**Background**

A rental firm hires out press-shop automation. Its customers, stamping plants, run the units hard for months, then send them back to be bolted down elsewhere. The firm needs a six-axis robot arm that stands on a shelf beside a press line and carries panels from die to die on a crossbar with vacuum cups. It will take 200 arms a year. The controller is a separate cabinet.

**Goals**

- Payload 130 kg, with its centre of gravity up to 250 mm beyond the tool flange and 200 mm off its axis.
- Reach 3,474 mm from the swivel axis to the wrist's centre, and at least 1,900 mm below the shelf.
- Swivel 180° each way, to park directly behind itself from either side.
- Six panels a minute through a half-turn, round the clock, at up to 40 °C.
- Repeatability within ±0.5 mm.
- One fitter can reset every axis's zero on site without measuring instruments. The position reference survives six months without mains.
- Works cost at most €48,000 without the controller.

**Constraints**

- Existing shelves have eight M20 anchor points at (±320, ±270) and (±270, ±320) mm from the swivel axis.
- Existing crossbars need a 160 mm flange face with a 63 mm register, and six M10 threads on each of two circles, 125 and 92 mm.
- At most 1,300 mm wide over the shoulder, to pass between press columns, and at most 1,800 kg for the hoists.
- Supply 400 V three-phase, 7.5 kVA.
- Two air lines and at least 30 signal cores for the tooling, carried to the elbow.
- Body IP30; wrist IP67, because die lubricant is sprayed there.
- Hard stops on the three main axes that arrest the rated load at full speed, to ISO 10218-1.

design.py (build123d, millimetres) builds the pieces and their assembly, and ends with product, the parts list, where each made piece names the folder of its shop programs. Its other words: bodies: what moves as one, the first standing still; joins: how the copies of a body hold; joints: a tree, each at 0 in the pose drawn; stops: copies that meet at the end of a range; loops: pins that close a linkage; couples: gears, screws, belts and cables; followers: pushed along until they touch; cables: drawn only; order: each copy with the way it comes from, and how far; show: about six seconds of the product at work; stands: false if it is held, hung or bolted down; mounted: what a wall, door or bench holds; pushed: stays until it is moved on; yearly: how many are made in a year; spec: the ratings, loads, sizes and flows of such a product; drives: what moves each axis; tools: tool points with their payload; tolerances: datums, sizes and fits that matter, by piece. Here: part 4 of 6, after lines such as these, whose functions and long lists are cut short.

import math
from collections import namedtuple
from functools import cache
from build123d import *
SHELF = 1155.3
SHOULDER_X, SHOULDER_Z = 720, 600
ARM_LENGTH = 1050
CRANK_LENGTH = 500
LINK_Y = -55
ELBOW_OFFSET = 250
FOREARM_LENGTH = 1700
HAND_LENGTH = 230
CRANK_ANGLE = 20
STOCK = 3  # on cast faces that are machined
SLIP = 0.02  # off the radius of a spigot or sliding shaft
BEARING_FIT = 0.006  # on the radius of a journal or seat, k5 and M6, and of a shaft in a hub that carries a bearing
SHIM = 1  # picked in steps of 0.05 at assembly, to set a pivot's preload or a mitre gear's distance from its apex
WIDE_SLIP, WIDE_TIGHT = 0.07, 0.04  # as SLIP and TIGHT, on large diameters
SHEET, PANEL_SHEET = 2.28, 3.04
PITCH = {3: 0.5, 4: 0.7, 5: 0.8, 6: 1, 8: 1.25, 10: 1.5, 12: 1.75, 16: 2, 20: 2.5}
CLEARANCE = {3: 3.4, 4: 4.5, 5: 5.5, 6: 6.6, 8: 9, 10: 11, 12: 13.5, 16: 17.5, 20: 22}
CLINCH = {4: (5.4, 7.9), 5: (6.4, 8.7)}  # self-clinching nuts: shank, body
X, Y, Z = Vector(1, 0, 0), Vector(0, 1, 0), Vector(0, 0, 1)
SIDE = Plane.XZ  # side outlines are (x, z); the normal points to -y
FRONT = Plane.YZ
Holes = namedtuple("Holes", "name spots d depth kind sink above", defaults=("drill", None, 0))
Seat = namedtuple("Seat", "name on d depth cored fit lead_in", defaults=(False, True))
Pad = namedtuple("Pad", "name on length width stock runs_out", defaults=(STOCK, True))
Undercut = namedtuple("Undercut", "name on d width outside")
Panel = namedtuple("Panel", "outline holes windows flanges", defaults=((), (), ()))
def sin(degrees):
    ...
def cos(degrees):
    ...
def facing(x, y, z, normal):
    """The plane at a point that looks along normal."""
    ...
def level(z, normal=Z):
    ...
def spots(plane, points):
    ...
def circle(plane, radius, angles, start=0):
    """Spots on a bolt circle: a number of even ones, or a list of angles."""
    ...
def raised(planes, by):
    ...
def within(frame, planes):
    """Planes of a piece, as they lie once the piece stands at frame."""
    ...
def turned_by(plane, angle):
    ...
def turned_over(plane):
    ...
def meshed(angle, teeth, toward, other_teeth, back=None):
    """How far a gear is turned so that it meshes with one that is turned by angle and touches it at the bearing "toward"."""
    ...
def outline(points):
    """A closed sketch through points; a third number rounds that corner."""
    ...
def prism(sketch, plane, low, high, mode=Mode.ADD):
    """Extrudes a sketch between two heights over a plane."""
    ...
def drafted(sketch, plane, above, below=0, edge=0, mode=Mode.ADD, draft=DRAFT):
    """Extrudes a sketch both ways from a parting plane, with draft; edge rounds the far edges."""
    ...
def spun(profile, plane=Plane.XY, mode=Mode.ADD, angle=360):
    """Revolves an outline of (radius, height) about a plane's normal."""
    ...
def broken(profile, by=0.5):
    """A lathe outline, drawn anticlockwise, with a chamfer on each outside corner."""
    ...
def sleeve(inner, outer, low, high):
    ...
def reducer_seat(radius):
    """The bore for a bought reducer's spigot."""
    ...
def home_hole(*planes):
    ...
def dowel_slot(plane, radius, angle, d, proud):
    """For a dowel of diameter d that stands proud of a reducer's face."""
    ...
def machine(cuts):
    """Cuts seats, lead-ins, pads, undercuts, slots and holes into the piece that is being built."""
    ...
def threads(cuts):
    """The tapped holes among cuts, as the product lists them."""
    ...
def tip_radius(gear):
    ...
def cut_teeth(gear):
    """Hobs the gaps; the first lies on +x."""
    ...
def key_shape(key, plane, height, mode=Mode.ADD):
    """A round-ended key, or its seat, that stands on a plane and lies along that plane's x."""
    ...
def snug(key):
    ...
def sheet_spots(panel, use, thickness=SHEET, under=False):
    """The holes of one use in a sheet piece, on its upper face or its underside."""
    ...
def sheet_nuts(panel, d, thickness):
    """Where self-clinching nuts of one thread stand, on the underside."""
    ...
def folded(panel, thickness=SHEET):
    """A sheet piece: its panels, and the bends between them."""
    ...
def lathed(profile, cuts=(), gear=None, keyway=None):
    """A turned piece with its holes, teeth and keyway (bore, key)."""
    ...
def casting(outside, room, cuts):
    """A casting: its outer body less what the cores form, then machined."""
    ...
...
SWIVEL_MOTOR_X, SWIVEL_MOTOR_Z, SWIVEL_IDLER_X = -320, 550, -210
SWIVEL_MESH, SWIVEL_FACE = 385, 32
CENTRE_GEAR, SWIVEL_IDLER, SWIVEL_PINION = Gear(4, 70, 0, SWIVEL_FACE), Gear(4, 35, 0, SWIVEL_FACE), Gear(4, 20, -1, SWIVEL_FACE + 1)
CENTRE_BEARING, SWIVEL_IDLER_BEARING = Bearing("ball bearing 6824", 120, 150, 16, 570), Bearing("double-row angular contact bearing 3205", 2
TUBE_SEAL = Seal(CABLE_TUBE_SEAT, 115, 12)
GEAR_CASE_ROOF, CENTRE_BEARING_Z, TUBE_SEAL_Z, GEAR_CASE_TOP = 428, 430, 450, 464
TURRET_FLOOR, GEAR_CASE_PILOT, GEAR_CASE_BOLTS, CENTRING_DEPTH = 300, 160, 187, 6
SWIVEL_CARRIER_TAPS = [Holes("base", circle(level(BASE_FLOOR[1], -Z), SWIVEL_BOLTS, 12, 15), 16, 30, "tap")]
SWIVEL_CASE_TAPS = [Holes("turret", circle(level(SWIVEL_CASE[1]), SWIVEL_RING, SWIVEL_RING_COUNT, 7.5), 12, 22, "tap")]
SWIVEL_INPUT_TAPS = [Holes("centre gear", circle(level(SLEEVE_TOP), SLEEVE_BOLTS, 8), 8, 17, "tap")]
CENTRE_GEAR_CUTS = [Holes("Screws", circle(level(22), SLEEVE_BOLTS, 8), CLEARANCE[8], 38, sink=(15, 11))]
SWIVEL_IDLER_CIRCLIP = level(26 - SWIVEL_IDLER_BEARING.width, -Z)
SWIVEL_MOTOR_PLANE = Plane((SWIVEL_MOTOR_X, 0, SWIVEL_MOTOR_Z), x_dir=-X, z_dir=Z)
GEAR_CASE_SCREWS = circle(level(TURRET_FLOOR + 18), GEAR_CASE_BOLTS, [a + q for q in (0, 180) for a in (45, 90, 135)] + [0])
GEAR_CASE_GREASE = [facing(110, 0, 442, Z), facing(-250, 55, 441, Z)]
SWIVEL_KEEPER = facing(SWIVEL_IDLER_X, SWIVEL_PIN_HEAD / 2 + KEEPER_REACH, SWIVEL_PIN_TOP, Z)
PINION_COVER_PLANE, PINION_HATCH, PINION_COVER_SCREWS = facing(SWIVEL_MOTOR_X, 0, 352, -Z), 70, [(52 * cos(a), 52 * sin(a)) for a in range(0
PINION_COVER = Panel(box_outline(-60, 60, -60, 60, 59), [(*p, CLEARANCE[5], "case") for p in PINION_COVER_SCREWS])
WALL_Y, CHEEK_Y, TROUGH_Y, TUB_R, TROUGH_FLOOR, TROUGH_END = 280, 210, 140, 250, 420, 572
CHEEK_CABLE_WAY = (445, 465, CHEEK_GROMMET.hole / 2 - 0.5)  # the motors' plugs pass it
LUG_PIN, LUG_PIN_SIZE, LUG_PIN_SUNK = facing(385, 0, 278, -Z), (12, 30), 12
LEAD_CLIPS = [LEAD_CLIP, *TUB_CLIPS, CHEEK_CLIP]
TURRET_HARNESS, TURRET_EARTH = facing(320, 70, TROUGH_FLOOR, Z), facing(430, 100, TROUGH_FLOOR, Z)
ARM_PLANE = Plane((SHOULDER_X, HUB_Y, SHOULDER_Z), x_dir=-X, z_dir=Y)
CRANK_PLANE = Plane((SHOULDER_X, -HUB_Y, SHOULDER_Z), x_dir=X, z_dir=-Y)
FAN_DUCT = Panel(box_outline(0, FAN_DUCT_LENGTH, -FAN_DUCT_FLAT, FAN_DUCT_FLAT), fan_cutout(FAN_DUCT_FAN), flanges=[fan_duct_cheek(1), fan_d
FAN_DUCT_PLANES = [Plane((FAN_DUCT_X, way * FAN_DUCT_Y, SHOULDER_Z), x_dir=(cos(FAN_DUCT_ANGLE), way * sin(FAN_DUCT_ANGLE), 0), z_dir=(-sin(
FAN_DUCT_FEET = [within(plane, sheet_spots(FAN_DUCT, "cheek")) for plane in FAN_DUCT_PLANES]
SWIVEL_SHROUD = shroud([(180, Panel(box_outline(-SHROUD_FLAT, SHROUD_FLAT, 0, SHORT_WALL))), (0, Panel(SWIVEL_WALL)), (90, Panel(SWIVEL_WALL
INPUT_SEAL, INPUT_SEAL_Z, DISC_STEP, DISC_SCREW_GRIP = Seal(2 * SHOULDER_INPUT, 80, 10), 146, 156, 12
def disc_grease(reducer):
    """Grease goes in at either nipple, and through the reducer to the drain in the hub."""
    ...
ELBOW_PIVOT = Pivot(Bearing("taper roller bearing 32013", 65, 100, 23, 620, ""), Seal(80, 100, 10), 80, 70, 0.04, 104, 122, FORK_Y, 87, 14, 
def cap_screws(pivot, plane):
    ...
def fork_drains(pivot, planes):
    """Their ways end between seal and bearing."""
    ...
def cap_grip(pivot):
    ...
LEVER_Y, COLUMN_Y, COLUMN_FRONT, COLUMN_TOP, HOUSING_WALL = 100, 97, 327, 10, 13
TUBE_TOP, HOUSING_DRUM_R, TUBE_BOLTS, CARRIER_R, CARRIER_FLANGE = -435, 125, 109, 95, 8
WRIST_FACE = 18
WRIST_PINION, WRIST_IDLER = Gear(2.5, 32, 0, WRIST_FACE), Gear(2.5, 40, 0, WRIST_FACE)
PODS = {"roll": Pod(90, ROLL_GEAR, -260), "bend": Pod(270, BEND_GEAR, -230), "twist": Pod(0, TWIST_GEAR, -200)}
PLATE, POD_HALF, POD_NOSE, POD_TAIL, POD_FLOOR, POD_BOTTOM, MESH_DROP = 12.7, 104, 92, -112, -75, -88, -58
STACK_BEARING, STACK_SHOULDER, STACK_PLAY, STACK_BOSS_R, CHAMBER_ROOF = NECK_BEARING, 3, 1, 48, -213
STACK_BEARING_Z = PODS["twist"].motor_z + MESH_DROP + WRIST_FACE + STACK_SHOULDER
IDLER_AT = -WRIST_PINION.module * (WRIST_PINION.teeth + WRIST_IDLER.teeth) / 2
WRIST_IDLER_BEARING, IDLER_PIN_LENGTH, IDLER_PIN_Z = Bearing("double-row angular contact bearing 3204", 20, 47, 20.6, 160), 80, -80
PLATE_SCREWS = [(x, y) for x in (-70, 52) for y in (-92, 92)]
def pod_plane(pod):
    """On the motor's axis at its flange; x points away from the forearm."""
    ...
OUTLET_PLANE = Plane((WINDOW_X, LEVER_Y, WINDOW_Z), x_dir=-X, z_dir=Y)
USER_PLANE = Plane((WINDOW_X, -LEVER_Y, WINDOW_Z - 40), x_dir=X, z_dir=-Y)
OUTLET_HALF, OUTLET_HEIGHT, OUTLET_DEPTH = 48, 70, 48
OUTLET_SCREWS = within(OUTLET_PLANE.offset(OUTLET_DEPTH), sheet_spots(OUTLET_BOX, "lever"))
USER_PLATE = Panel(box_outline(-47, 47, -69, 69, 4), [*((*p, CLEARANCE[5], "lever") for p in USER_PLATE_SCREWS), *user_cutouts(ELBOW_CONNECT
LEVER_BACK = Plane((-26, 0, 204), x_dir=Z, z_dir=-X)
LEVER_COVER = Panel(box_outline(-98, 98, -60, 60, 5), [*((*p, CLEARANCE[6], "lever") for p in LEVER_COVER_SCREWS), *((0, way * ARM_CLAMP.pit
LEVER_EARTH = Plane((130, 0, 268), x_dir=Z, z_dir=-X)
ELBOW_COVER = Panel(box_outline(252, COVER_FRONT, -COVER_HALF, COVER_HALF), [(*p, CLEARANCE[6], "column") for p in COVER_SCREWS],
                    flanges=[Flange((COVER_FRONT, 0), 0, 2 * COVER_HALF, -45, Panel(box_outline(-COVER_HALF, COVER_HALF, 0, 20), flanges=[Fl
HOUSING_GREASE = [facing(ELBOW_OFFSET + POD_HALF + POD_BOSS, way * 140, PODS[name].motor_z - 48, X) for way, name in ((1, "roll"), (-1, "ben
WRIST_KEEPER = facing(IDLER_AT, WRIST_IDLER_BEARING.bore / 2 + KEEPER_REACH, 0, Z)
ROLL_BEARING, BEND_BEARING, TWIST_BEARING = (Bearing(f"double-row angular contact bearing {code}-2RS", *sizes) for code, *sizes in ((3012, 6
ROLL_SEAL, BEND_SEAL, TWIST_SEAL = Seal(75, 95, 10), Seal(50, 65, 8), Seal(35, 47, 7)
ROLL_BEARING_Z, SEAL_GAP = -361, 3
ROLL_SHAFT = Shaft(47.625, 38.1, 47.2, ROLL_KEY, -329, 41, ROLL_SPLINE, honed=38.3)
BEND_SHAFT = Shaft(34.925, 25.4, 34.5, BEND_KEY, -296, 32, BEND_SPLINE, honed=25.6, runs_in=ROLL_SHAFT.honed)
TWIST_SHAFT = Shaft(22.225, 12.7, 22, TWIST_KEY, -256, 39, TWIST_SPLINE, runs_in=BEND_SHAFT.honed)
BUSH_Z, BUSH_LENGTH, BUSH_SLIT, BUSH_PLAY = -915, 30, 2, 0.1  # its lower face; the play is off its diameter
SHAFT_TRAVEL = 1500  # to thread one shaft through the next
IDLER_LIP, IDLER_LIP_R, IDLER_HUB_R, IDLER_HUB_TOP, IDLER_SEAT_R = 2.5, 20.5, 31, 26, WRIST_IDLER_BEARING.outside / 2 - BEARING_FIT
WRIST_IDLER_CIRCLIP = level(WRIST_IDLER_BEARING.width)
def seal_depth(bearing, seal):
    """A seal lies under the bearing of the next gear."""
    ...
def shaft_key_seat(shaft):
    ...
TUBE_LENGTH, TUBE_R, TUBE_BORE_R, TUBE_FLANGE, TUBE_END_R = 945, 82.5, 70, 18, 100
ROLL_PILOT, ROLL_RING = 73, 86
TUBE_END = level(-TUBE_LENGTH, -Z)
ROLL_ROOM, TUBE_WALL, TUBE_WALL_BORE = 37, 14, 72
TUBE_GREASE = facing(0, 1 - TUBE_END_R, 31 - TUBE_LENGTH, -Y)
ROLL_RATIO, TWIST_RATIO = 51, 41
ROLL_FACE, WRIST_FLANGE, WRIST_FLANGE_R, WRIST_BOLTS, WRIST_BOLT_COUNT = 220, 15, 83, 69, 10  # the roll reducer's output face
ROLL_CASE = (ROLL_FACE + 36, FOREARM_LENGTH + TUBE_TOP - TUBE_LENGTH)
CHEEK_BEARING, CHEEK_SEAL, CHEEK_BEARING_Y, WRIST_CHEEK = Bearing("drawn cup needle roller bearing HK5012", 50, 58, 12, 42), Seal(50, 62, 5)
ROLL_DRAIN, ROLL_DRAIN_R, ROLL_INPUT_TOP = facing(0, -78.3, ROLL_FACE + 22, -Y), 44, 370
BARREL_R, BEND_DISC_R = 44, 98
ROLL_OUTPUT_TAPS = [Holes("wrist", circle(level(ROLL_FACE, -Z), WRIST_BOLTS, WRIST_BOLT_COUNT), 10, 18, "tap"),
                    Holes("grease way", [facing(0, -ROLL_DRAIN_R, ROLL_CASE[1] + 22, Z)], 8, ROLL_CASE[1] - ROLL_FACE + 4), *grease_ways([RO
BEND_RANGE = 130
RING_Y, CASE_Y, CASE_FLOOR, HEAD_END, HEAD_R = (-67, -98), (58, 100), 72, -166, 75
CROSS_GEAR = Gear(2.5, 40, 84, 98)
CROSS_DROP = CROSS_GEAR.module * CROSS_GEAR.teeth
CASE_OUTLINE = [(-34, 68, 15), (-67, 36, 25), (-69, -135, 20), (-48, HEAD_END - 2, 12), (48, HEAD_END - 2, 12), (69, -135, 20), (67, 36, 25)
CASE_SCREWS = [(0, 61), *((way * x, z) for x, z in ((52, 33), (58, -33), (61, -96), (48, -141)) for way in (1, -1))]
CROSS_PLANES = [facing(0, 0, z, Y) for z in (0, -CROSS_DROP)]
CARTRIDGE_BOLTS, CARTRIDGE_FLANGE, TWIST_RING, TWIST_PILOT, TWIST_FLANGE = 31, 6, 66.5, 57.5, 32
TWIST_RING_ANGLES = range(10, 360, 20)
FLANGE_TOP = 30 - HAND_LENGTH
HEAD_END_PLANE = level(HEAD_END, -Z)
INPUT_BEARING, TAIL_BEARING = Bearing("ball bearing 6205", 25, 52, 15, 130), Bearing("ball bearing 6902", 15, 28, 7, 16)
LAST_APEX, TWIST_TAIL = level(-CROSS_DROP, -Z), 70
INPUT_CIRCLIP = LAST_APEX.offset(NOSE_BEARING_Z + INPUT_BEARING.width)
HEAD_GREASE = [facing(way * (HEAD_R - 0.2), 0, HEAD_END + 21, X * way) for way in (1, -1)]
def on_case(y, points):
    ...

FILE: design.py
HEAD_CUTS = [
    Seat("Ring face", facing(0, RING_Y[1] - STOCK, 0, -Y), 2 * BEND_REDUCER.rim + 8, STOCK, 2 * BEND_REDUCER.body - 5),
    Seat("Reducer pilot", facing(0, RING_Y[1], 0, -Y), reducer_seat(BEND_REDUCER.body), RING_Y[0] - RING_Y[1] + 1, 2 * BEND_REDUCER.body - 5, True),
    Holes("Reducer screws", ring_screws(BEND_REDUCER, facing(0, RING_Y[1], 0, -Y)), 8, 20, "tap"),
    Pad("Cover face", Plane((0, CASE_Y[1], -CROSS_DROP / 2), x_dir=Z, z_dir=Y), 250, 144),
    *(Seat("Cartridge face", plane.offset(CASE_FLOOR + STOCK), 84, STOCK, 45) for plane in CROSS_PLANES),
    *(Seat("Cartridge bore", plane.offset(CASE_FLOOR), CHEEK_BEARING.bore, depth, 45, True) for plane, depth in zip(CROSS_PLANES, (15, 59))),
    Holes("Cartridge screws", [spot for plane in CROSS_PLANES for spot in circle(plane.offset(CASE_FLOOR), CARTRIDGE_BOLTS, 4, 45)], 5, 9, "tap"),
    Holes("Cover screws", on_case(CASE_Y[1], CASE_SCREWS), 5, 14, "tap"),
    Seat("End face", HEAD_END_PLANE.offset(STOCK), 2 * HEAD_R + 4, STOCK, 2 * TWIST_PILOT - 5),
    Seat("Twist reducer pilot", HEAD_END_PLANE, 2 * TWIST_PILOT, 15, 44, True),
    Seat("Input bearing seat", HEAD_END_PLANE.offset(-15), INPUT_BEARING.outside, -HEAD_END - 15 - CROSS_DROP - NOSE_BEARING_Z, 44, True),
    Seat("Way for the mitre gear", LAST_APEX.offset(NOSE_BEARING_Z), 48, 8, 44),
    bore_groove(CIRCLIP_52, INPUT_CIRCLIP),
    home_hole(facing(BEND_REDUCER.rim + 0.5, -76, 0, X), facing(HEAD_R, 0, HEAD_END + 8, X)),
    Holes("Twist reducer screws", circle(HEAD_END_PLANE, TWIST_RING, TWIST_RING_ANGLES), 6, 17, "tap"),
    Holes("Grease ways", HEAD_GREASE, NIPPLE_THREAD, 27, "tap", above=1),
]


@cache
def wrist_head_outside():
    ring = BEND_REDUCER.rim + 2
    with BuildPart() as head:
        with BuildSketch(mode=Mode.PRIVATE) as side:
            Circle(ring)
            add(outline([(-ring * cos(22), -ring * sin(22)), (-58, -150), (58, -150), (ring * cos(22), -ring * sin(22))]))
        drafted(side.sketch, SIDE, STOCK - RING_Y[1])
        prism(outline([(RING_Y[1] - 10, -108), (RING_Y[1] - 10, -170), (-50, -170), (-72, -152), (RING_Y[1] + 2, -118)]), FRONT, -120, 120, Mode.SUBTRACT)
        drafted(outline([(x * 1.02, z + math.copysign(1.2, z), *r) for x, z, *r in CASE_OUTLINE]), SIDE, 0, CASE_Y[1] + STOCK)
        spun(sleeve(0, HEAD_R, HEAD_END - STOCK, -100))
    return head.part


@cache
def wrist_head_room():
    """The wrist's sweep, the gear case, and the ways to the second mitre pair."""
    clear, lean = BARREL_R + 2, 180 - BEND_RANGE
    apex, far = clear / sin(lean), 200
    with BuildPart() as room:
        prism(outline([(0, -apex), (far * sin(lean), -apex - far * cos(lean)), (far * sin(lean), 140), (-far * sin(lean), 140), (-far * sin(lean), -apex - far * cos(lean))]), SIDE, -CASE_Y[0], -RING_Y[0])
        spun([(0, 30), (66, 32), (76, 43), (BEND_DISC_R + 3, 46), (BEND_DISC_R + 3, -RING_Y[0]), (BEND_REDUCER.body - 2.5, -RING_Y[0]), (BEND_REDUCER.body - 2.5, 130), (0, 130)], facing(0, 0, 0, -Y))
        for plane in CROSS_PLANES:
            spun([(0, 40), (22.5, 40), (22.5, CASE_FLOOR + STOCK), (55, CASE_FLOOR + STOCK, 3), (55.5, 130), (0, 130)], plane)
        spun([(0, -20), (22.5, -20, 6), (22.5, 45), (0, 45)], CROSS_PLANES[1])
        spun([(0, HEAD_END - 35), (TWIST_PILOT - 2.5, HEAD_END - 35), (TWIST_PILOT - 2.5, HEAD_END + 14), (50, HEAD_END + 17), (50, HEAD_END + 28), (35, HEAD_END + 28), (34, HEAD_END + 12), (22, HEAD_END + 12), (22, HEAD_END + 37), (28, HEAD_END + 41), (28, -CROSS_DROP - 14), (18, -CROSS_DROP - 4), (0, -CROSS_DROP - 4)])
    return room.part


@cache
def make_wrist_head():
    return casting(wrist_head_outside(), wrist_head_room(), HEAD_CUTS)


# The gear cover lies on its gasket at z = 0; its y points toward the tool flange.
COVER_RIM, COVER_CROWN, COVER_GRIP = 11, 20, 5
GASKET, GASKET_SQUEEZED = 0.8, 0.65
GASKET_PLANE, COVER_PLANE = facing(0, CASE_Y[1], 0, Y), facing(0, CASE_Y[1] + GASKET_SQUEEZED, 0, Y)
GEAR_COVER_OUTLINE, GEAR_COVER_SCREWS = [(x, -z, *r) for x, z, *r in CASE_OUTLINE], [(x, -z) for x, z in CASE_SCREWS]
GEAR_COVER_GREASE = spots(level(COVER_CROWN), [(0, 0), (0, CROSS_DROP)])
GASKET_SIDE = [(55, -55, 54), (55, 24, 40), (32, CROSS_DROP / 2, 10), (55, CROSS_DROP - 24, 40), (55, CROSS_DROP + 55, 54)]
COVER_GASKET = Panel(GEAR_COVER_OUTLINE, [(*p, CLEARANCE[5], "screw") for p in GEAR_COVER_SCREWS], [[*GASKET_SIDE, *((-x, y, r) for x, y, r in reversed(GASKET_SIDE))]])
GEAR_COVER_CUTS = [Pad("Joint face", Plane((0, CROSS_DROP / 2, 0), x_dir=Y, z_dir=-Z), 250, 144, 2),
                   Holes("Screws", spots(level(COVER_GRIP), GEAR_COVER_SCREWS), CLEARANCE[5], COVER_GRIP + 1, sink=(10, COVER_CROWN - COVER_GRIP)),
                   Holes("Grease ways", GEAR_COVER_GREASE, NIPPLE_THREAD, COVER_CROWN + 2, "tap")]


def egg(grow):
    return outline([(-grow - 18, -grow - 30, grow + 14), (grow + 18, -grow - 30, grow + 14), (grow + 46, 95, grow + 60), (grow + 28, grow + 140, grow + 20), (-grow - 28, grow + 140, grow + 20), (-grow - 46, 95, grow + 60)])


@cache
def gear_cover_outside():
    with BuildPart() as cover:
        drafted(outline(GEAR_COVER_OUTLINE), level(-2), COVER_RIM + 2, edge=3, draft=2)
        loft([level(COVER_RIM - 1) * egg(10), level(COVER_CROWN) * egg(0)], ruled=True)
    return cover.part


@cache
def make_gear_cover():
    return casting(gear_cover_outside(), None, GEAR_COVER_CUTS)


@cache
def make_cover_gasket():
    return folded(COVER_GASKET, GASKET)


# The cartridges carry the cross gears' shafts, and the upper one is the head's second pivot; z runs from the forearm's axis
CARTRIDGE_TOP = CASE_FLOOR + CARTRIDGE_FLANGE
CARTRIDGE_SEATS = (NOSE_BEARING_Z, CARTRIDGE_TOP - CROSS_BEARING.width)
CARTRIDGE_WAIST = (NOSE_BEARING_Z + CROSS_BEARING.width, CARTRIDGE_SEATS[1])
CARTRIDGE = broken([(21, NOSE_BEARING_Z), (25 - 0.005, NOSE_BEARING_Z), (25 - 0.005, CASE_FLOOR), (37, CASE_FLOOR), (37, CARTRIDGE_TOP), (21, CARTRIDGE_TOP), (21, CARTRIDGE_WAIST[1]), (19, CARTRIDGE_WAIST[1]),
                    (19, CARTRIDGE_WAIST[0]), (21, CARTRIDGE_WAIST[0])])
CARTRIDGE_SPACER = broken(sleeve(CROSS_BEARING.bore / 2 + 0.1, 15, *CARTRIDGE_WAIST), 0.3)
CARTRIDGE_CUTS = [Holes("Screws", circle(level(CARTRIDGE_TOP), CARTRIDGE_BOLTS, 4, 45), CLEARANCE[5], CARTRIDGE_FLANGE + 0.5)]
CARTRIDGE_GROOVE = Undercut("O-ring groove", level(CASE_FLOOR - 5), CHEEK_BEARING.bore - 2 * O_RING_DEPTH, O_RING_GROOVE, CHEEK_BEARING.bore + 2)
CROSS_GEAR_BLANK = broken([*mitre_stub(TWIST_MITRE), (12.5 + BEARING_FIT, TWIST_MITRE.end + HUB_AIR), (12.5 + BEARING_FIT, CARTRIDGE_TOP), (15, CARTRIDGE_TOP), (15, CROSS_GEAR.low),
                           (tip_radius(CROSS_GEAR), CROSS_GEAR.low), (tip_radius(CROSS_GEAR), CROSS_GEAR.high), (0, CROSS_GEAR.high)], 0.4)
CROSS_KEY_SEAT = stub_key_seat(TWIST_MITRE)
CROSS_GEAR_CUTS = [Holes("Ways to the cartridge screws", circle(level(CROSS_GEAR.high), CARTRIDGE_BOLTS, 4, 38), 12, 15), *stub_tap(TWIST_MITRE)]


@cache
def make_cartridge():
    return lathed(CARTRIDGE, [*CARTRIDGE_CUTS, CARTRIDGE_GROOVE])


@cache
def make_cartridge_spacer():
    return lathed(CARTRIDGE_SPACER)


@cache
def make_cross_gear():
    with BuildPart() as gear:
        spun(CROSS_GEAR_BLANK)
        cut_teeth(CROSS_GEAR)
        key_shape(snug(MITRE_KEY), CROSS_KEY_SEAT, 6, Mode.SUBTRACT)
        machine(CROSS_GEAR_CUTS)
    return gear.part


# The tool flange is 160 across with a 63 recess. It sits on the twist reducer
FLANGE_R, FLANGE_RECESS, FLANGE_CIRCLES = 80, 63, (125, 92)
# Eight M10 of class 12.9 hold 1320 Nm by friction, against a peak of 1120 and the brake's 1205; a hardened dowel backs them
FLANGE_BOLTS, FLANGE_BOLT_COUNT, FLANGE_GRIP, FLANGE_DOWEL, FLANGE_DOWEL_ANGLE, FLANGE_PIN = 22, 8, 9, 42, 30, (12, 28)
FLANGE_SLOT = dowel_slot(level(FLANGE_TOP), FLANGE_DOWEL, -FLANGE_DOWEL_ANGLE, FLANGE_PIN[0], FLANGE_PIN[1] / 2)
TWIST_OUTPUT_CUTS = [Holes("flange", circle(level(FLANGE_TOP, -Z), FLANGE_BOLTS, FLANGE_BOLT_COUNT), 10, 19, "tap"),
                     Holes("dowel", circle(level(FLANGE_TOP, -Z), FLANGE_DOWEL, [FLANGE_DOWEL_ANGLE]), FLANGE_PIN[0], FLANGE_PIN[1] / 2 + 0.5, "flat")]
TOOL_FACE = level(-HAND_LENGTH, -Z)
TOOL_FLANGE = broken([(FLANGE_RECESS / 2, -HAND_LENGTH), (FLANGE_R, -HAND_LENGTH), (FLANGE_R, FLANGE_TOP), (12 - 2 * SLIP, FLANGE_TOP), (12 - 2 * SLIP, FLANGE_TOP + 5), (0, FLANGE_TOP + 5),
                      (0, FLANGE_TOP - FLANGE_GRIP), (FLANGE_RECESS / 2 - 1, FLANGE_TOP - FLANGE_GRIP), (FLANGE_RECESS / 2 - 1, 10.5 - HAND_LENGTH), (FLANGE_RECESS / 2, 10.5 - HAND_LENGTH)], 0.8)
TOOL_FLANGE_CUTS = [
    Holes("Tool screws", [spot for d in FLANGE_CIRCLES for spot in circle(TOOL_FACE, d / 2, 6)], 10, 12, "tap"),
    *(Holes(f"Tool dowels {dowel_d}", circle(TOOL_FACE, d / 2, [90, 270]), dowel_d, 8, "ream") for d, dowel_d in zip(FLANGE_CIRCLES, (10, 9))),
    Holes("Reducer screws", circle(level(FLANGE_TOP - FLANGE_GRIP, -Z), FLANGE_BOLTS, FLANGE_BOLT_COUNT), CLEARANCE[10], FLANGE_GRIP + 1),
    FLANGE_SLOT,
    home_hole(facing(FLANGE_R, 0, FLANGE_TOP - 8, X)),
]
FLANGE_CAP = broken(sleeve(0, FLANGE_RECESS / 2 + WIDE_TIGHT, 0, 2.5), 0.4)
FLANGE_CAP_CUTS = [Holes("Jacking hole", [level(2.5)], 5, 4.5, "tap")]  # a screw in it lifts the cap off the flange's screws


@cache
def make_twist_case():
    with BuildPart() as case:
        spun(broken([(52.05, HEAD_END - TWIST_FLANGE), (HEAD_R, HEAD_END - TWIST_FLANGE), (HEAD_R, HEAD_END), (TWIST_PILOT - SLIP, HEAD_END), (TWIST_PILOT - SLIP, HEAD_END + 13), (52.05, HEAD_END + 13)]))
        cut_o_ring_groove(TWIST_PILOT + 3, level(HEAD_END))
        machine([Holes("ring", circle(level(HEAD_END - TWIST_FLANGE + 7, -Z), TWIST_RING, TWIST_RING_ANGLES), CLEARANCE[6], TWIST_FLANGE - 7, sink=(11, 7))])
    return case.part


@cache
def make_twist_output():
    tail, seat = -CROSS_DROP - TWIST_TAIL, TAIL_BEARING.outside / 2
    inside = [(37, HEAD_END + 24), (37, HEAD_END + 13), (15.5, HEAD_END + 13), (15.5, tail + 1), (seat, tail + 1), (seat, tail - 8), (0, tail - 8)]
    return lathed(broken([(12, FLANGE_TOP), (52, FLANGE_TOP), (52, HEAD_END + 12), (47, HEAD_END + 12), (47, HEAD_END + 24), *inside, (0, FLANGE_TOP + 6), (12, FLANGE_TOP + 6)]), TWIST_OUTPUT_CUTS)


@cache
def make_twist_input_gear():
    journal, end = TAIL_BEARING.bore / 2 + BEARING_FIT, TWIST_TAIL + TAIL_BEARING.width
    return input_gear(TWIST_MITRE, [(15, TWIST_MITRE.end + HUB_AIR), (15, TWIST_TAIL - 2), (9.5, TWIST_TAIL - 2), (9.5, TWIST_TAIL), (journal, TWIST_TAIL), (journal, end), (0, end)])


@cache
def make_tool_flange():
    return lathed(TOOL_FLANGE, TOOL_FLANGE_CUTS)


@cache
def make_flange_cap():
    return lathed(FLANGE_CAP, FLANGE_CAP_CUTS)


# ---------------------------------------------------------------- where each link stands
BASE = Pos(0, 0, SHELF) * Rot(0, 0, 180)  # the turret shares it
ARM = BASE * Pos(SHOULDER_X, 0, SHOULDER_Z)
CRANK = ARM * Rot(0, -CRANK_ANGLE, 0)
LINK = CRANK * Pos(0, LINK_Y, CRANK_LENGTH) * Rot(0, CRANK_ANGLE, 0)
ELBOW = ARM * Pos(ARM_LENGTH, 0, 0) * Rot(0, -CRANK_ANGLE, 0)
FOREARM = ELBOW * Pos(ELBOW_OFFSET, 0, 0)
TUBE = FOREARM * Pos(0, 0, TUBE_TOP)
WRIST = FOREARM * Pos(0, 0, -FOREARM_LENGTH)

# ---------------------------------------------------------------- copies, and the order in which they go in
BLUE, BLACK, SHEATH = "#1d3f9e paint", "black paint", "#c4c4c0 plastic"
Copy = namedtuple("Copy", "name piece body place pressed")  # pressed: the piece of the same body that it is pressed into or onto, or bonded to
COPIES, GROUPS, BOUGHT = [], [], {}


def point(frame, *at):
    return [round(value, 3) for value in (frame * Pos(*at)).position]


def heading(frame, way=Z):
    return [round(value, 5) + 0 for value in (frame * Pos(way)).position - frame.position]


def put(piece, body, frame, planes=(Plane.XY,), pressed=None):
    """Stands copies of a piece on a body."""
    count = sum(copy.piece == piece for copy in COPIES)
    new = [Copy(f"{piece}-{count + k + 1}", piece, body, frame * plane.location, pressed) for k, plane in enumerate(planes)]
    COPIES.extend(new)
    return new


def placed(piece):
    return [copy.place for copy in COPIES if copy.piece == piece]


def come(copies, travel, way=Z):
    """Steps of the order: each copy comes from the side "way" of its own coordinates."""
    steps = {}
    for copy in copies:
        side = heading(copy.place, way)
        steps.setdefault(tuple(side), {"put": [], "from": side, "travel": travel})["put"].append(copy.name)
    return list(steps.values())


def fit(piece, body, frame, planes=(Plane.XY,), travel=100, way=Z, pressed=None):
    return come(put(piece, body, frame, planes, pressed), travel, way)


def group(name, steps, frame, *path):
    """What is built aside, and the step that brings it in; path leads from its place outward."""
    GROUPS.append({"group": name, "steps": steps})
    moves = [heading(frame, move) for move in path]
    return [{"put": ["@" + name], "path": moves} if len(path) > 1 else {"put": ["@" + name], "from": heading(frame, path[0].normalized()), "travel": path[0].length}]


def bought(piece, name, **words):
    BOUGHT[piece] = {"bought": name, **words}
    return piece


def screws(d, length, body, frame, planes, finish="blackened steel", locked=False, strong=False):
    """locked: set with thread lock, where a screw turns with its shaft, grips only sheet, or must be grease-tight. strong: class 12.9, on degreased faces that carry an axis's torque."""
    piece = bought(f"{'Painted screw' if finish == BLUE else 'Screw'} M{d}x{length}" + ", thread lock" * locked, f"ISO4762 M{d}x{length}" + " 12.9" * strong, finish=finish)
    return fit(piece, body, frame, planes, length + 5)


def bearing(kind, frame, plane, inner, outer, travel=60, way=Z):
    """inner, outer: the body and the piece that each ring sits tight in."""
    name, code = f"{kind.code} {kind.clearance}".strip() + f", {kind.bore} x {kind.outside} x {kind.width}", kind.code.split()[-1]
    rings = [put(bought(f"Bearing {code} {side} ring", name, finish="steel", grams=round(share * kind.grams)), body, frame, [plane], seat)[0]
             for side, share, (body, seat) in (("inner", 0.35, inner), ("outer", 0.65, outer))]
    return come(rings, travel, way)


def needles(kind, body, frame, plane, seat, travel):
    piece = bought(f"Bearing {kind.code.split()[-1]}", f"{kind.code}, {kind.bore} x {kind.outside} x {kind.width}", finish="steel", grams=kind.grams)
    return fit(piece, body, frame, [plane], travel, pressed=seat)


def shims(size, body, frame, planes, travel=40):
    name = f"{size[0]}x{size[1]}"
    return fit(bought(f"Shim {name}", f"shim ring DIN 988 {name}, about {SHIM} thick", material="spring steel", finish="steel"), body, frame, planes, travel)


def capped(kind, body, frame, plane, seat, travel):
    piece = bought(f"End cover {kind.outside}", f"rubber-coated end cover {kind.outside} x {kind.width}", material="rubber NBR", finish="black rubber", grams=round(kind.outside**2 / 115))
    return fit(piece, body, frame, [plane], travel, pressed=seat)


def seal(kind, body, frame, planes, seat, travel=60, way=Z):
    size = "x".join(str(value) for value in kind)
    return fit(bought(f"Lip seal {size}", f"radial shaft seal DIN 3760 {size} FKM", material="rubber FKM", finish="black rubber"), body, frame, planes, travel, way, seat)


def o_ring_piece(bore):
    return bought(f"O-ring {bore:g}x{O_RING_CORD}", f"ORING {bore:g}x{O_RING_CORD}", material="rubber NBR", finish="black rubber")


def ring_seal(radius, body, frame, face, travel=40):
    """An O-ring in the groove of a face."""
    return fit(o_ring_piece(2 * radius - O_RING_CORD), body, frame, [face.offset(O_RING_CORD / 2 - O_RING_DEPTH)], travel)


def pin(d, length, body, frame, planes, seat):
    return fit(bought(f"Dowel {d}x{length}", f"ISO2338 {d}x{length}"), body, frame, planes, length + 40, pressed=seat)


def end_screw(washer, screw, body, frame, z):
    """A washer and a screw that hold a gear on the end of its shaft."""
    piece = bought(f"Gear washer {washer[1]}", "clamping washer " + " x ".join(str(size) for size in washer), material="steel C45", finish="blackened steel")
    return fit(piece, body, frame, [level(z, -Z)], 20) + screws(*screw, body, frame, [level(z - washer[2], -Z)], locked=True)


def keeper(body, frame, plane):
    """A washer over the end of a pin, which would creep out of warm aluminium."""
    washer = bought("Keeper washer", "large washer ISO 7093 M8", material="mild steel S235", finish="blackened steel")
    return fit(washer, body, frame, [plane], 20) + screws(KEEPER_SCREW, 12, body, frame, [plane.offset(KEEPER_WASHER[2])], locked=True)


def keyed(key, body, frame, seat, shaft):
    size = f"{key.width}x{key.height}x{key.length}"
    return fit(bought(f"Key {size}", f"parallel key DIN 6885 A {size}", material="steel C45", finish="steel"), body, frame, [seat], 20, pressed=shaft)


def circlip(kind, body, frame, plane, travel, way=Z):
    return fit(bought(f"Circlip {kind.split()[-1]}", f"circlip {kind}", material="spring steel", finish="blackened steel", flexible=True), body, frame, [plane], travel, way)


def stud(d, length):
    return [{"male": True, "d": d, "pitch": PITCH[d], "from": [0, 0, 0], "to": [0, 0, -length]}]


def nipples(body, frame, planes):
    return fit(bought("Grease nipple", "grease nipple DIN 71412 A M6", finish="zinc steel", grams=3, threads=stud(NIPPLE_THREAD, NIPPLE_STUB)), body, frame, planes, 20)


def grease_plugs(body, frame, planes, thread=NIPPLE_THREAD):
    piece = bought(f"Grease plug M{thread}", f"taper screw plug M{thread} x {PITCH[thread]} with hexagon socket", finish="blackened steel", grams=round(thread**3 / 200), threads=stud(thread, thread - 1))
    return fit(piece, body, frame, planes, 20)


def grommets(kind, body, frame, planes, seat):
    return fit(bought(f"Grommet {kind.hole}", f"slit push-in cable grommet for a hole of {kind.hole}", material="rubber NBR", finish="black rubber"), body, frame, planes, kind.length + 10, pressed=seat)


def clamp_piece(kind):
    return bought(f"Harness clamp {kind.bore:.0f}", f"pipe clamp DIN 3015-1 size {kind.size}, bore {kind.bore}, polypropylene with steel cover plate", finish="black plastic", grams=25 * kind.size)


def harness_clamp(kind, length, body, frame, plane, *path):
    """The clamp that grips the trunk, with screws of this length; path leads from its place outward."""
    clamp, = put(clamp_piece(kind), body, frame, [plane])
    return [{"put": [clamp.name], "path": [heading(frame, move) for move in path]}, *screws(6, length, body, frame, clamp_screws(kind, plane.offset(kind.height)), locked=True)]


def earthed(body, frame, plane):
    lug = bought("Earth lug", "ring terminal DIN 46234 6-6", material="copper", finish="tin", grams=2)
    return fit(lug, body, frame, [plane], 20) + screws(6, 10, body, frame, [plane.offset(LUG_THICKNESS)], "zinc steel")


def clinched(piece, body, frame, sheet, thickness=SHEET):
    """A sheet piece, and the nuts that are pressed into it."""
    steps = fit(piece, body, frame)
    for d in CLINCH:
        steps += fit(bought(f"Clinch nut M{d}", f"CLINCH M{d}"), body, frame, sheet_nuts(sheet, d, thickness), 10, pressed=piece)
    return steps


def buffers(size, body, frame, planes):
    piece = bought(f"Buffer {size[0]}x{size[1]}", f"polyurethane stop buffer {size[0]} x {size[1]} with M10 stud", material="TPU", finish=BLUE, grams=2 * size[0], threads=stud(BUFFER_STUD, BUFFER_STUD_LENGTH))
    return fit(piece, body, frame, planes, 30)


FAN_PLUGS = {}  # fan: body, and where the lead leaves its plug


def fan(name, body, frame, sheet, socket, turn=0):
    """A fan with its guard and plug, on the cut-out of a sheet piece."""
    seat = turned_by(sheet_spots(sheet, "air")[0], turn)
    steps = [*fit(bought("Fan", "axial fan 160 x 160 x 38, 24 V 12 W, with socket", finish="black plastic", grams=650), body, frame, [seat], 40),
             *fit(bought("Fan guard", "wire finger guard for 160 fan", finish="chrome", grams=90), body, frame, [seat.offset(FAN_DEPTH)], 20),
             *screws(5, 45, body, frame, raised(sheet_spots(sheet, "fan nut"), FAN_DEPTH + GUARD_WIRE), "zinc steel")]
    plug, = put(bought("Plug 10", "latching plug, 2 poles, keyed, 3 A", finish="white plastic", grams=2), body, frame, within(seat, [socket]), "Fan")
    FAN_PLUGS[name] = (body, plug.place * Pos(0, 0, FAN_PLUG_LENGTH))
    return steps + come([plug], 20)


def user_outlets(piece, contacts, body, frame, sheet):
    """The round connector and the air unions of a panel."""
    return [*fit(bought(piece, f"circular connector JL05-2A28-21{contacts}, 250 V 3 A, with cap", finish="zinc steel", grams=120), body, frame, sheet_spots(sheet, "user", PANEL_SHEET), 40),
            *screws(4, 12, body, frame, raised(sheet_spots(sheet, "user nut", PANEL_SHEET), CONNECTOR_FLANGE)),
            *fit(bought("Air union", "bulkhead union M20 x 1.5 for 10 mm hose, with plug in its Rc 3/8 port", finish="brass", grams=70, threads=[{**stud(UNION_THREAD, 16)[0], "pitch": 1.5}]), body, frame, sheet_spots(sheet, "union", PANEL_SHEET), 40),
            *fit(bought("Union nut", "lock nut M20 x 1.5", finish="brass", grams=9, threads=[{"male": False, "d": UNION_THREAD, "pitch": 1.5, "from": [0, 0, 6], "to": [0, 0, 0]}]), body, frame, sheet_spots(sheet, "union", under=True), 40)]


MOTORS = {LARGE_MOTOR: ("Large motor", "7 kW, 44 Nm at 1500 rpm, 115 Nm peak, 3000 rpm at most", 72, 33000), CRANK_MOTOR: ("Crank motor", "5.5 kW, 35 Nm at 1500 rpm, 90 Nm peak, 3000 rpm at most", 72, 27000),
          WRIST_MOTOR: ("Wrist motor", "1.8 kW, 11.5 Nm at 1500 rpm, 29 Nm peak, 4000 rpm at most", 19.6, 11000)}  # piece, rating, the brake's Nm, grams
PLUGS = {}  # drive: body, and where the cables leave its power and encoder plugs

def servo(drive, motor, body, frame, angle, on_shaft, travel, tails, shroud=None):
    """A motor with what sits on its shaft, then its screws, shroud and plugs. angle: of the shaft's key; tails: how the two plugs are turned."""
    piece, rating, brake, grams = MOTORS[motor]
    name = f"AC servo motor 400 V {rating}, with shaft seal, 24 V spring brake of {brake} Nm and absolute encoder"
    unit = put(bought(f"{piece} case", name, finish=BLACK, grams=round(0.72 * grams), threads=threads(motor_taps(motor))), body, frame)
    unit += put(bought(f"{piece} rotor", name, finish="steel", grams=round(0.28 * grams), threads=threads(shaft_tap(motor))), f"{drive} rotor", frame * Rot(0, 0, angle))
    steps = group(f"{drive} motor", come(unit, 10) + on_shaft(f"{drive} rotor", frame * Rot(0, 0, angle)), frame, Z * travel)
    steps += screws(motor.screw, 40 if motor.screw == 12 else 20, body, frame, motor_screws(motor, level(motor.flange)), locked=motor is WRIST_MOTOR)
    if shroud:
        end = frame * Pos(0, 0, motor.length)
        steps += group(f"{drive} shroud", clinched(f"{drive.title()} shroud", body, end, shroud), end, Z * 300) + screws(6, 12, body, end, sheet_spots(shroud, "motor"), locked=True)
    sockets = [(motor.socket, f"power and brake plug, 6 poles, {30 if motor is WRIST_MOTOR else 70} A, keyed", power_socket(motor)), (ENCODER_SOCKET, "encoder plug, 10 poles, keyed", encoder_socket(motor))]
    plugs = [put(bought(f"Plug {size}", f"{kind}, split angled back shell, shell {size}", finish="black plastic", grams=5 * size), body, frame, [turned_by(socket, turn)], f"{piece} case")[0] for (size, kind, socket), turn in zip(sockets, tails)]
    PLUGS[drive] = (body, *(plug.place * plug_tail(size).location for plug, (size, _, _) in zip(plugs, sockets)))
    return steps + come(plugs, 20)


def reducer_part(piece, name, grams, finish="steel", cuts=()):
    return bought(piece, name, finish=finish, grams=grams, **({"threads": threads(cuts)} if cuts else {}))


def base_steps():
    panel = BASE * PANEL_PLANE.location
    board = turned_over(spots(level(PANEL_SHEET - STANDOFF_LENGTH), [BOARD_AT])[0])
    steps = fit("Base", "base", BASE)
    steps += fit("Cable tube", "base", BASE, travel=200, pressed="Base") + grease_plugs("base", BASE, [SWIVEL_DRAIN], DRAIN_THREAD)
    steps += harness_clamp(BASE_CLAMP, 80, "base", BASE, facing(BASE_HARNESS_X, 0, BOX_FLOOR, Z), Z * 10, X * -260) + earthed("base", BASE, BASE_EARTH)
    steps += grommets(LEAD_GROMMET, "base", BASE, [facing(BASE_FAN_WAY[0], way * (BOX_Y - 0.4), BASE_FAN_WAY[1], Y * way) for way in (1, -1)], "Base")
    for side, plane in zip(("left", "right"), DUCT_PLANES):
        duct = BASE * plane.location
        steps += group(f"{side} air duct", clinched("Air duct", "base", duct, AIR_DUCT), duct, Y * 220) + fan(side, "base", duct, AIR_DUCT, FAN_REAR_SOCKET)
    steps += screws(6, 12, "base", BASE, DUCT_FEET, locked=True)
    steps += fit("Front cover", "base", BASE, [FRONT_COVER_PLANE], 120) + screws(5, 10, "base", BASE, within(FRONT_COVER_PLANE, sheet_spots(FRONT_COVER, "duct")), BLUE, True)
    steps += group("connector panel", [
        *clinched("Connector panel", "base", panel, CONNECTOR_PANEL, PANEL_SHEET),
        *fit(bought("Standoff", f"STANDOFF M3x{STANDOFF_LENGTH}"), "base", panel, [turned_over(spot) for spot in sheet_spots(CONNECTOR_PANEL, "standoff", PANEL_SHEET)], 20, -Z, "Connector panel"),
        *fit(bought("Main connector", "rectangular modular connector, 690 V, 9 contacts of 70 A, 9 of 30 A, 50 screened signal contacts and earthed frame, keyed", finish="grey paint", grams=450), "base", panel, spots(level(PANEL_SHEET), [MAIN_CONNECTOR_AT]), 40),
        *screws(4, 12, "base", panel, raised(sheet_spots(CONNECTOR_PANEL, "main nut", PANEL_SHEET), CONNECTOR_FLANGE)),
        *user_outlets("User connector", "PC, 37 pins", "base", panel, CONNECTOR_PANEL),
        *fit("Battery board", "base", panel, [board], 30),
        *screws(3, 6, "base", panel, spots(board.offset(BOARD_THICKNESS), BOARD_HOLES), "zinc steel", True),
        *fit(bought("Battery", "encoder backup battery pack, lithium thionyl chloride 3.6 V 8 Ah, in a holder", finish="black plastic", grams=110, threads=threads(BATTERY_TAPS)), "base", panel, [turned_over(spots(level(0), [BATTERY_AT])[0])], 30),
        *screws(4, 10, "base", panel, sheet_spots(CONNECTOR_PANEL, "battery", PANEL_SHEET))], panel, Z * 80)
    steps += screws(6, 14, "base", panel, sheet_spots(CONNECTOR_PANEL, "frame", PANEL_SHEET), BLUE, True)
    name = f"hollow cycloidal reducer, 4900 Nm, ratio {SWIVEL_RATIO}, with main bearing and seal"
    unit = [*put(reducer_part("Swivel reducer carrier", name, 72000, cuts=SWIVEL_CARRIER_TAPS), "base", BASE), *put(reducer_part("Swivel reducer case", name, 72000, BLUE, SWIVEL_CASE_TAPS), "turret", BASE),
            *put(reducer_part("Swivel reducer input", name, 10000, cuts=SWIVEL_INPUT_TAPS), "centre gear", BASE)]
    steps += group("swivel reducer", [*come(unit, 10), *ring_seal(CARRIER_SEAL_R, "base", BASE, level(BASE_FLOOR[1], -Z))], BASE, Z * 400)
    steps += screws(16, 55, "base", BASE, circle(level(BASE_FLOOR[0], -Z), SWIVEL_BOLTS, 12, 15), strong=True)
    steps += fit(bought("Anchor washer", "ISO7089 M20", finish="blackened steel"), "base", BASE, spots(level(ANCHOR_SEAT), ANCHORS), 20) + screws(20, 70, "base", BASE, spots(level(ANCHOR_SEAT + 3), ANCHORS))
    return steps


def swivel_steps():
    idler_angle = meshed(0, CENTRE_GEAR.teeth, 180, SWIVEL_IDLER.teeth)
    idler = BASE * Pos(SWIVEL_IDLER_X, 0, SWIVEL_MESH)
    motor = BASE * SWIVEL_MOTOR_PLANE.location
    pinion_z, dog = SWIVEL_MESH - SWIVEL_MOTOR_Z, [turned_by(facing(DOG_X, 0, DOG_Z, Z), DOG_ANGLE)]

    def on_shaft(body, frame):
        return [*fit("Swivel pinion", body, frame, [level(pinion_z)], 130, -Z), *fit("Pinion plug", body, frame, [level(pinion_z - 1)], 70, -Z, "Swivel pinion"), *screws(12, 65, body, frame, [level(pinion_z + 12, -Z)], locked=True)]

    steps = ring_seal(SWIVEL_SEAL_R, "turret", BASE, level(SWIVEL_CASE[1]), 220)
    steps += fit("Turret", "turret", BASE, travel=300) + screws(12, 55, "turret", BASE, circle(level(TURRET_FLOOR), SWIVEL_RING, SWIVEL_RING_COUNT, 7.5), strong=True)
    steps += pin(*LUG_PIN_SIZE, "turret", BASE, [LUG_PIN.offset(-LUG_PIN_SUNK)], "Turret")
    dog_screw = bought("Dog screw", f"shoulder screw ISO 7379 {DOG_PIVOT} x {DOG_SHOULDER}, M{DOG_THREAD[0]}, class 12.9, with thread lock", finish="blackened steel", grams=410, threads=stud(*DOG_THREAD))
    steps += fit("Stop dog", "stop dog", BASE, dog, 60) + fit(dog_screw, "base", BASE, raised(dog, -DOG_SUNK), 100)
    steps += fit("Centre gear", "centre gear", BASE, [level(SWIVEL_MESH)], 400) + screws(8, 50, "centre gear", BASE * Pos(0, 0, SWIVEL_MESH), CENTRE_GEAR_CUTS[0].spots, locked=True)
    steps += bearing(CENTRE_BEARING, BASE, level(CENTRE_BEARING_Z), ("centre gear", "Centre gear"), ("turret", None), 350)
    steps += fit("Centring ring", "turret", BASE, [level(TURRET_FLOOR)], 470)
    steps += group("swivel gear case", [
        *fit("Swivel gear case", "turret", BASE),
        *group("swivel idler", [*fit("Swivel idler", "swivel idler", idler * Rot(0, 0, idler_angle)),
                                *bearing(SWIVEL_IDLER_BEARING, idler, turned_over(SWIVEL_IDLER_CIRCLIP), ("turret", "Swivel idler pin"), ("swivel idler", "Swivel idler"), way=-Z),
                                *circlip("DIN 472 52", "swivel idler", idler, SWIVEL_IDLER_CIRCLIP, 30)], BASE, Z * 8, X * -SWIVEL_IDLER_X, Z * -150),
        *fit("Swivel idler pin", "turret", BASE, [facing(SWIVEL_IDLER_X, 0, 0, Z)], 120, pressed="Swivel gear case"),
        *keeper("turret", BASE, SWIVEL_KEEPER),
        *fit("Pinion cover", "turret", BASE, [PINION_COVER_PLANE], 30),
        *screws(5, 12, "turret", BASE, within(PINION_COVER_PLANE, sheet_spots(PINION_COVER, "case")), BLUE, True),
        *nipples("turret", BASE, GEAR_CASE_GREASE)], BASE, Z * 480)
    steps += screws(10, 35, "turret", BASE, GEAR_CASE_SCREWS) + seal(TUBE_SEAL, "turret", BASE, [level(TUBE_SEAL_Z + TUBE_SEAL.width, -Z)], "Swivel gear case", 330, -Z)
    steps += grommets(TUBE_GROMMET, "base", BASE, [level(CABLE_TUBE_TOP)], "Cable tube")
    steps += grommets(CHEEK_GROMMET, "turret", BASE, [facing(CHEEK_CABLE_WAY[0], way * CHEEK_Y, CHEEK_CABLE_WAY[1], Y * way) for way in (1, -1)], "Turret")
    steps += harness_clamp(TURRET_CLAMP, 70, "turret", BASE, TURRET_HARNESS, Z * 10, Y * -70, Z * 350) + earthed("turret", BASE, TURRET_EARTH)
    steps += fit(bought("Lead clip", f"rubber-lined pipe clip DIN 3016-1, {CLIP_BORE} x {CLIP_WIDTH}", finish="zinc steel", grams=20), "turret", BASE, LEAD_CLIPS, 25) + screws(6, 12, "turret", BASE, raised(LEAD_CLIPS, CLIP_FOOT), locked=True)
    wrap, = put(bought("Spiral wrap", f"spiral cable wrap, bore {WRAP_BORE}", material="LDPE", finish=SHEATH), "turret", BASE)
    steps.append({"put": [wrap.name], "in_place": "wound"})
    steps += servo("swivel", LARGE_MOTOR, "turret", motor, meshed(idler_angle, SWIVEL_IDLER.teeth, 180, SWIVEL_PINION.teeth) + 180, on_shaft, 250, (-120, 180), SWIVEL_SHROUD)
    return steps + fan("swivel", "turret", motor * Pos(0, 0, LARGE_MOTOR.length), SWIVEL_SHROUD, FAN_SIDE_SOCKET, 90)


def shoulder_steps(side, reducer, motor, body, plane, carrier, rating, kilograms, tails, shroud):
    """One side of the shoulder; carrier is where the reducer's output stands."""
    frame, name = BASE * plane.location, f"cycloidal reducer, {rating} Nm, ratio {reducer.ratio}, with main bearing, seal and input gear"

    def on_shaft(rotor, at):
        return [*fit(reducer_part(f"{side} reducer input gear", name, 1900), rotor, at, [level(-SHOULDER_MOTOR_Z)], 130, -Z), *screws(12, 50, rotor, at, [level(INPUT_SCREW_Z - SHOULDER_MOTOR_Z, -Z)], locked=True)]

    steps = capped(END_COVER, body, carrier, level(-END_COVER.width - 1), body.capitalize(), 200)
    hub_dowel = bought("Hub dowel", f"hardened dowel pin ISO 8734, {HUB_DOWEL} m6 x {HUB_DOWEL_LENGTH}", material="bearing steel 100Cr6", finish="steel")
    unit = put(reducer_part(f"{side} reducer case", name, 410 * kilograms, BLUE), "turret", frame) + put(reducer_part(f"{side} reducer carrier", name, 570 * kilograms), body, carrier)
    dowelled = come(unit, 10) + fit(hub_dowel, body, carrier, carrier_dowel(reducer, level(-HUB_DOWEL_LENGTH / 2)), 60, -Z, f"{side} reducer carrier")
    steps += group(f"{side.lower()} reducer", [*dowelled, *ring_seal(reducer.carrier, body, carrier, level(0, -Z)), *ring_seal(reducer.body - 4, "turret", frame, level(reducer.top))], frame, Z * 200)
    steps += screws(16, reducer.head + 30, body, carrier, carrier_screws(reducer, level(reducer.head)), strong=True)
    steps += fit(f"{side} disc", "turret", frame) + screws(12, 60, "turret", frame, ring_screws(reducer, level(reducer.top + DISC_SCREW_GRIP)), BLUE, strong=True)
    steps += seal(INPUT_SEAL, "turret", frame, [level(INPUT_SEAL_Z + INPUT_SEAL.width, -Z)], f"{side} disc", way=-Z) + nipples("turret", frame, disc_grease(reducer))
    return steps + servo(side.lower(), motor, "turret", frame * Pos(0, 0, SHOULDER_MOTOR_Z), 0, on_shaft, 200, tails, shroud)


def cooling_steps():
    steps = []
    for side, plane, duct, feet, turn in zip(("arm", "crank"), (ARM_PLANE, CRANK_PLANE), FAN_DUCT_PLANES, FAN_DUCT_FEET, (0, 180)):
        steps += group(f"{side} fan duct", clinched("Fan duct", "turret", BASE * duct.location, FAN_DUCT), BASE, plane.z_dir * 400)
        steps += screws(6, 16, "turret", BASE, feet, locked=True) + screws(5, 10, "turret", BASE, within(duct, sheet_spots(FAN_DUCT, "shroud")), locked=True)
        steps += fan(side, "turret", BASE * duct.location, FAN_DUCT, FAN_SIDE_SOCKET, turn)
    return steps


def pivot_steps(name, pivot, frame, planes, eye, fork):
    """eye, fork: body and piece of the middle and of the outer part."""
    shaft = f"{name} {'shaft' if pivot is ELBOW_PIVOT else 'pin'}"
    steps = fit(shaft, eye[0], frame, planes[:1], 2 * pivot.cheek + 60, pressed=eye[1]) + fit(f"{name} spacer", eye[0], frame, planes[1:], 80)
    steps += seal(pivot.seal, fork[0], frame, raised(planes, pivot.bearing_at - 2 - pivot.seal.width), fork[1])
    for plane in planes:
        steps += bearing(pivot.bearing, frame, plane.offset(pivot.bearing_at), (eye[0], shaft), fork)
    steps += shims((pivot.shim, pivot.bearing.outside), fork[0], frame, raised(planes, pivot.bearing_at + pivot.bearing.width))
    steps += fit(f"{name} cap", fork[0], frame, raised(planes, pivot.cheek), 40) + grease_plugs(fork[0], frame, [*raised(planes, pivot.cheek + pivot.crown), *fork_drains(pivot, planes)])
    return steps + screws(pivot.screw, 2 * pivot.screw + 4, fork[0], frame, [spot for plane in planes for spot in cap_screws(pivot, plane.offset(pivot.cheek + cap_grip(pivot)))], BLUE)


def pod_steps(drive, pod):
    frame = ELBOW * pod_plane(pod).location
    idler = frame * Pos(IDLER_AT, 0, MESH_DROP)
    idler_angle = meshed(-pod.heading, pod.gear.teeth, 0, WRIST_IDLER.teeth)
    turn, tails = {"roll": (180, (-90, 60)), "bend": (0, (-90, 120)), "twist": (180, (0, 10))}[drive]

    def on_shaft(body, at):
        return fit("Wrist pinion", body, at, [level(MESH_DROP)], 70, -Z) + end_screw(PINION_WASHER, (8, 20), body, at, MESH_DROP)

    steps = group(f"{drive} idler", [*fit("Wrist idler", f"{drive} idler", idler * Rot(0, 0, idler_angle)),
                                     *bearing(WRIST_IDLER_BEARING, idler, level(0), ("forearm", "Dowel 20x80"), (f"{drive} idler", "Wrist idler")),
                                     *circlip("DIN 472 47", f"{drive} idler", idler, WRIST_IDLER_CIRCLIP, 30)], frame, Z * (IDLER_LIP + 0.5), X * 56, Z * 120)
    steps += pin(20, IDLER_PIN_LENGTH, "forearm", frame, [facing(IDLER_AT, 0, IDLER_PIN_Z, Z)], "Elbow housing") + fit("Idler spacer", "forearm", frame, [facing(IDLER_AT, 0, 0, Z)], 60)
    steps += fit("Motor plate", "forearm", frame, travel=40) + screws(8, 25, "forearm", frame, spots(level(0), PLATE_SCREWS), BLUE) + keeper("forearm", frame, WRIST_KEEPER)
    return steps + servo(drive, WRIST_MOTOR, "forearm", frame * Rot(0, 0, turn), meshed(idler_angle, WRIST_IDLER.teeth, 0, WRIST_PINION.teeth) - turn, on_shaft, 100, tails)


def shaft_steps(name, shaft, on_hub=()):
    """On the bench the gear lies on its face, and takes what is pressed on its hub, then its shaft with bush and key. The whole is threaded into the stack from above."""
    body, gear, piece = f"{name} shaft", f"{name.title()} gear", f"{name.title()} shaft"
    bush = fit(f"{piece} bush", body, FOREARM, [level(BUSH_Z)], shaft.top - BUSH_Z + 10) if shaft.runs_in else []
    with_key = fit(piece, body, FOREARM, pressed=gear) + bush + keyed(shaft.key, body, FOREARM, shaft_key_seat(shaft), piece)
    steps = [*fit(gear, body, FOREARM, [level(PODS[name].motor_z + MESH_DROP)]), *on_hub, *group(body, with_key, FOREARM, Z * -100)]
    return group(f"{name} gear", steps, FOREARM, Z * SHAFT_TRAVEL)


def nested_shaft_steps(name, shaft, outer, kind, lip, on_stub=()):
    """The bearing is pressed on by its inner ring. The outer gear is warmed to 80 C and takes it without force, so no press loads the balls."""
    gear, seat = ((f"{drive} shaft", f"{drive.title()} gear") for drive in (name, outer))
    top = PODS[outer].motor_z + MESH_DROP + WRIST_FACE
    steps = seal(lip, seat[0], FOREARM, [level(top - seal_depth(kind, lip))], seat[1])
    return steps + shaft_steps(name, shaft, [*bearing(kind, FOREARM, level(top - kind.width), gear, seat, way=-Z), *on_stub])


def forearm_steps():
    stack = fit("Bearing carrier", "forearm", TUBE)
    stack += bearing(ROLL_BEARING, FOREARM, level(ROLL_BEARING_Z), ("roll shaft", "Roll gear"), ("forearm", None))
    stack += circlip("DIN 472 95", "forearm", FOREARM, level(ROLL_BEARING_Z + ROLL_BEARING.width), 30) + seal(ROLL_SEAL, "forearm", FOREARM, [level(ROLL_BEARING_Z + ROLL_BEARING.width + CIRCLIP_95[2])], "Bearing carrier")
    stack += shaft_steps("roll", ROLL_SHAFT) + circlip("DIN 471 60", "roll shaft", FOREARM, level(ROLL_BEARING_Z - CIRCLIP_60[2]), SHAFT_TRAVEL, -Z)
    on_stub = bearing(STACK_BEARING, FOREARM, level(STACK_BEARING_Z), ("twist shaft", "Twist gear"), ("forearm", None))
    stack += nested_shaft_steps("bend", BEND_SHAFT, "roll", BEND_BEARING, BEND_SEAL) + nested_shaft_steps("twist", TWIST_SHAFT, "bend", TWIST_BEARING, TWIST_SEAL, on_stub)
    stack += capped(SHAFT_COVER, "twist shaft", FOREARM, level(PODS["twist"].motor_z + MESH_DROP + WRIST_FACE - SHAFT_COVER.width), "Twist gear", 30)
    steps = fit("Elbow housing", "forearm", ELBOW) + group("gear stack", stack, FOREARM, Z * -260)
    steps += fit("Forearm tube", "forearm", TUBE, travel=1300, way=-Z) + screws(10, 45, "forearm", TUBE, circle(level(-TUBE_FLANGE, -Z), TUBE_BOLTS, 12, 15), BLUE)
    for drive, pod in PODS.items():
        steps += pod_steps(drive, pod)
    steps += seal(INPUT_SEAL, "forearm", TUBE, [TUBE_END.offset(-ROLL_ROOM - INPUT_SEAL.width)], "Forearm tube", 220)
    name = f"hollow cycloidal reducer, 980 Nm, ratio {ROLL_RATIO}, with main bearing and seal"
    unit = [*put(reducer_part("Roll reducer case", name, 7500, BLUE), "forearm", WRIST), *put(reducer_part("Roll reducer output", name, 8500, BLUE, ROLL_OUTPUT_TAPS), "wrist", WRIST), *put(reducer_part("Roll reducer input", name, 1000), "roll shaft", WRIST)]
    steps += group("roll reducer", [*come(unit, 10), *ring_seal(ROLL_PILOT + 4.5, "forearm", WRIST, level(ROLL_CASE[1])), *ring_seal(48, "wrist", WRIST, level(ROLL_FACE, -Z))], WRIST, Z * -400)
    steps += screws(8, 80, "forearm", WRIST, circle(level(ROLL_CASE[0], -Z), ROLL_RING, 12, 15), BLUE, strong=True)
    steps += group("wrist", wrist_steps(), WRIST, Z * -260)
    for k in range(WRIST_BOLT_COUNT):
        # these are brought in from the side, past the head
        frame = WRIST * Rot(0, 0, 360 * k / WRIST_BOLT_COUNT)
        steps += [{"put": step["put"], "path": [heading(frame, Z * -35), heading(frame, X * 120)]} for step in screws(10, 30, "wrist", frame, [facing(WRIST_BOLTS, 0, ROLL_FACE - WRIST_FLANGE, -Z)], BLUE, strong=True)]
    user = ELBOW * USER_PLANE.location
    steps += group("user plate", clinched("User plate", "forearm", user, USER_PLATE, PANEL_SHEET) + user_outlets("User socket", "SC, 37 sockets", "forearm", user, USER_PLATE), user, Z * 60) + screws(5, 12, "forearm", user, sheet_spots(USER_PLATE, "lever", PANEL_SHEET), BLUE, True)
    back, clamp = ELBOW * LEVER_BACK.location, level(0, -Z)
    steps += earthed("forearm", ELBOW, LEVER_EARTH) + group("lever cover", [
        *fit("Lever cover", "forearm", back),
        *fit(clamp_piece(ARM_CLAMP), "forearm", back, [clamp], 30),
        *screws(6, 70, "forearm", back, sheet_spots(LEVER_COVER, "clamp"), locked=True),
        *fit(bought("Nut M6", "ISO4032 M6", finish="blackened steel"), "forearm", back, clamp_screws(ARM_CLAMP, clamp.offset(ARM_CLAMP.height)), 20)], back, Z * 90)
    steps += screws(6, 14, "forearm", back, sheet_spots(LEVER_COVER, "lever"), BLUE, True)
    steps += fit("Outlet box", "forearm", ELBOW, [OUTLET_PLANE.offset(OUTLET_DEPTH)], 60) + screws(5, 12, "forearm", ELBOW, OUTLET_SCREWS, "zinc steel", True)
    steps += fit("Elbow cover", "forearm", ELBOW, [level(COLUMN_TOP)], 250, Z + X * 0.1) + screws(6, 14, "forearm", ELBOW * Pos(0, 0, COLUMN_TOP), sheet_spots(ELBOW_COVER, "column"), BLUE, True)
    return steps + nipples("forearm", ELBOW, HOUSING_GREASE) + grease_plugs("forearm", TUBE, [TUBE_GREASE]) + grease_plugs("wrist", WRIST, [ROLL_DRAIN])


def shimmed(piece, mitre, body, frame, shaft=None):
    """A mitre gear with the shim that sets its mesh."""
    return fit(piece, body, frame, pressed=shaft) + shims(mitre.shim, body, frame, [level(mitre.seat)], 200)


def input_steps(piece, mitre, kind, body, frame, gear, housing):
    """A mitre gear with its bearing, pressed and screwed onto a reducer's input gear."""
    steps = shimmed(piece, mitre, body, frame) + bearing(kind, frame, level(mitre.seat + SHIM), (body, piece), housing)
    return group(body, steps + fit(gear, body, frame, travel=70, pressed=piece) + end_screw(mitre.washer, mitre.screw, body, frame, mitre.front), frame, Z * 110)

def cartridge_steps(body, plane, angle):
    """A cross gear with its mitre gear, running in a cartridge."""
    frame = WRIST * plane.location
    spun_to = frame * Rot(0, 0, angle)
    steps = fit("Cartridge", "head", frame) + fit(o_ring_piece(CHEEK_BEARING.bore - 5), "head", frame, [CARTRIDGE_GROOVE.on.offset(-O_RING_GROOVE / 2)], 45, -Z)
    steps += bearing(CROSS_BEARING, frame, level(CARTRIDGE_SEATS[1]), (body, "Cross gear"), ("head", None))
    steps += group(body, fit("Cross gear", body, spun_to) + keyed(MITRE_KEY, body, spun_to, CROSS_KEY_SEAT, "Cross gear"), frame, Z * 80)
    steps += fit("Cartridge spacer", body, frame, travel=70, way=-Z) + bearing(CROSS_BEARING, frame, level(CARTRIDGE_SEATS[0]), (body, "Twist mitre gear"), ("head", None), way=-Z)
    steps += group(f"{body}'s mitre gear", shimmed("Twist mitre gear", TWIST_MITRE, body, spun_to, "Cross gear"), frame, Z * -50) + end_screw(TWIST_MITRE.washer, TWIST_MITRE.screw, body, spun_to, TWIST_MITRE.front)
    return group(f"{body} cartridge", steps, frame, Z * 110) + screws(5, 12, "head", frame, CARTRIDGE_CUTS[0].spots, "zinc steel", True)
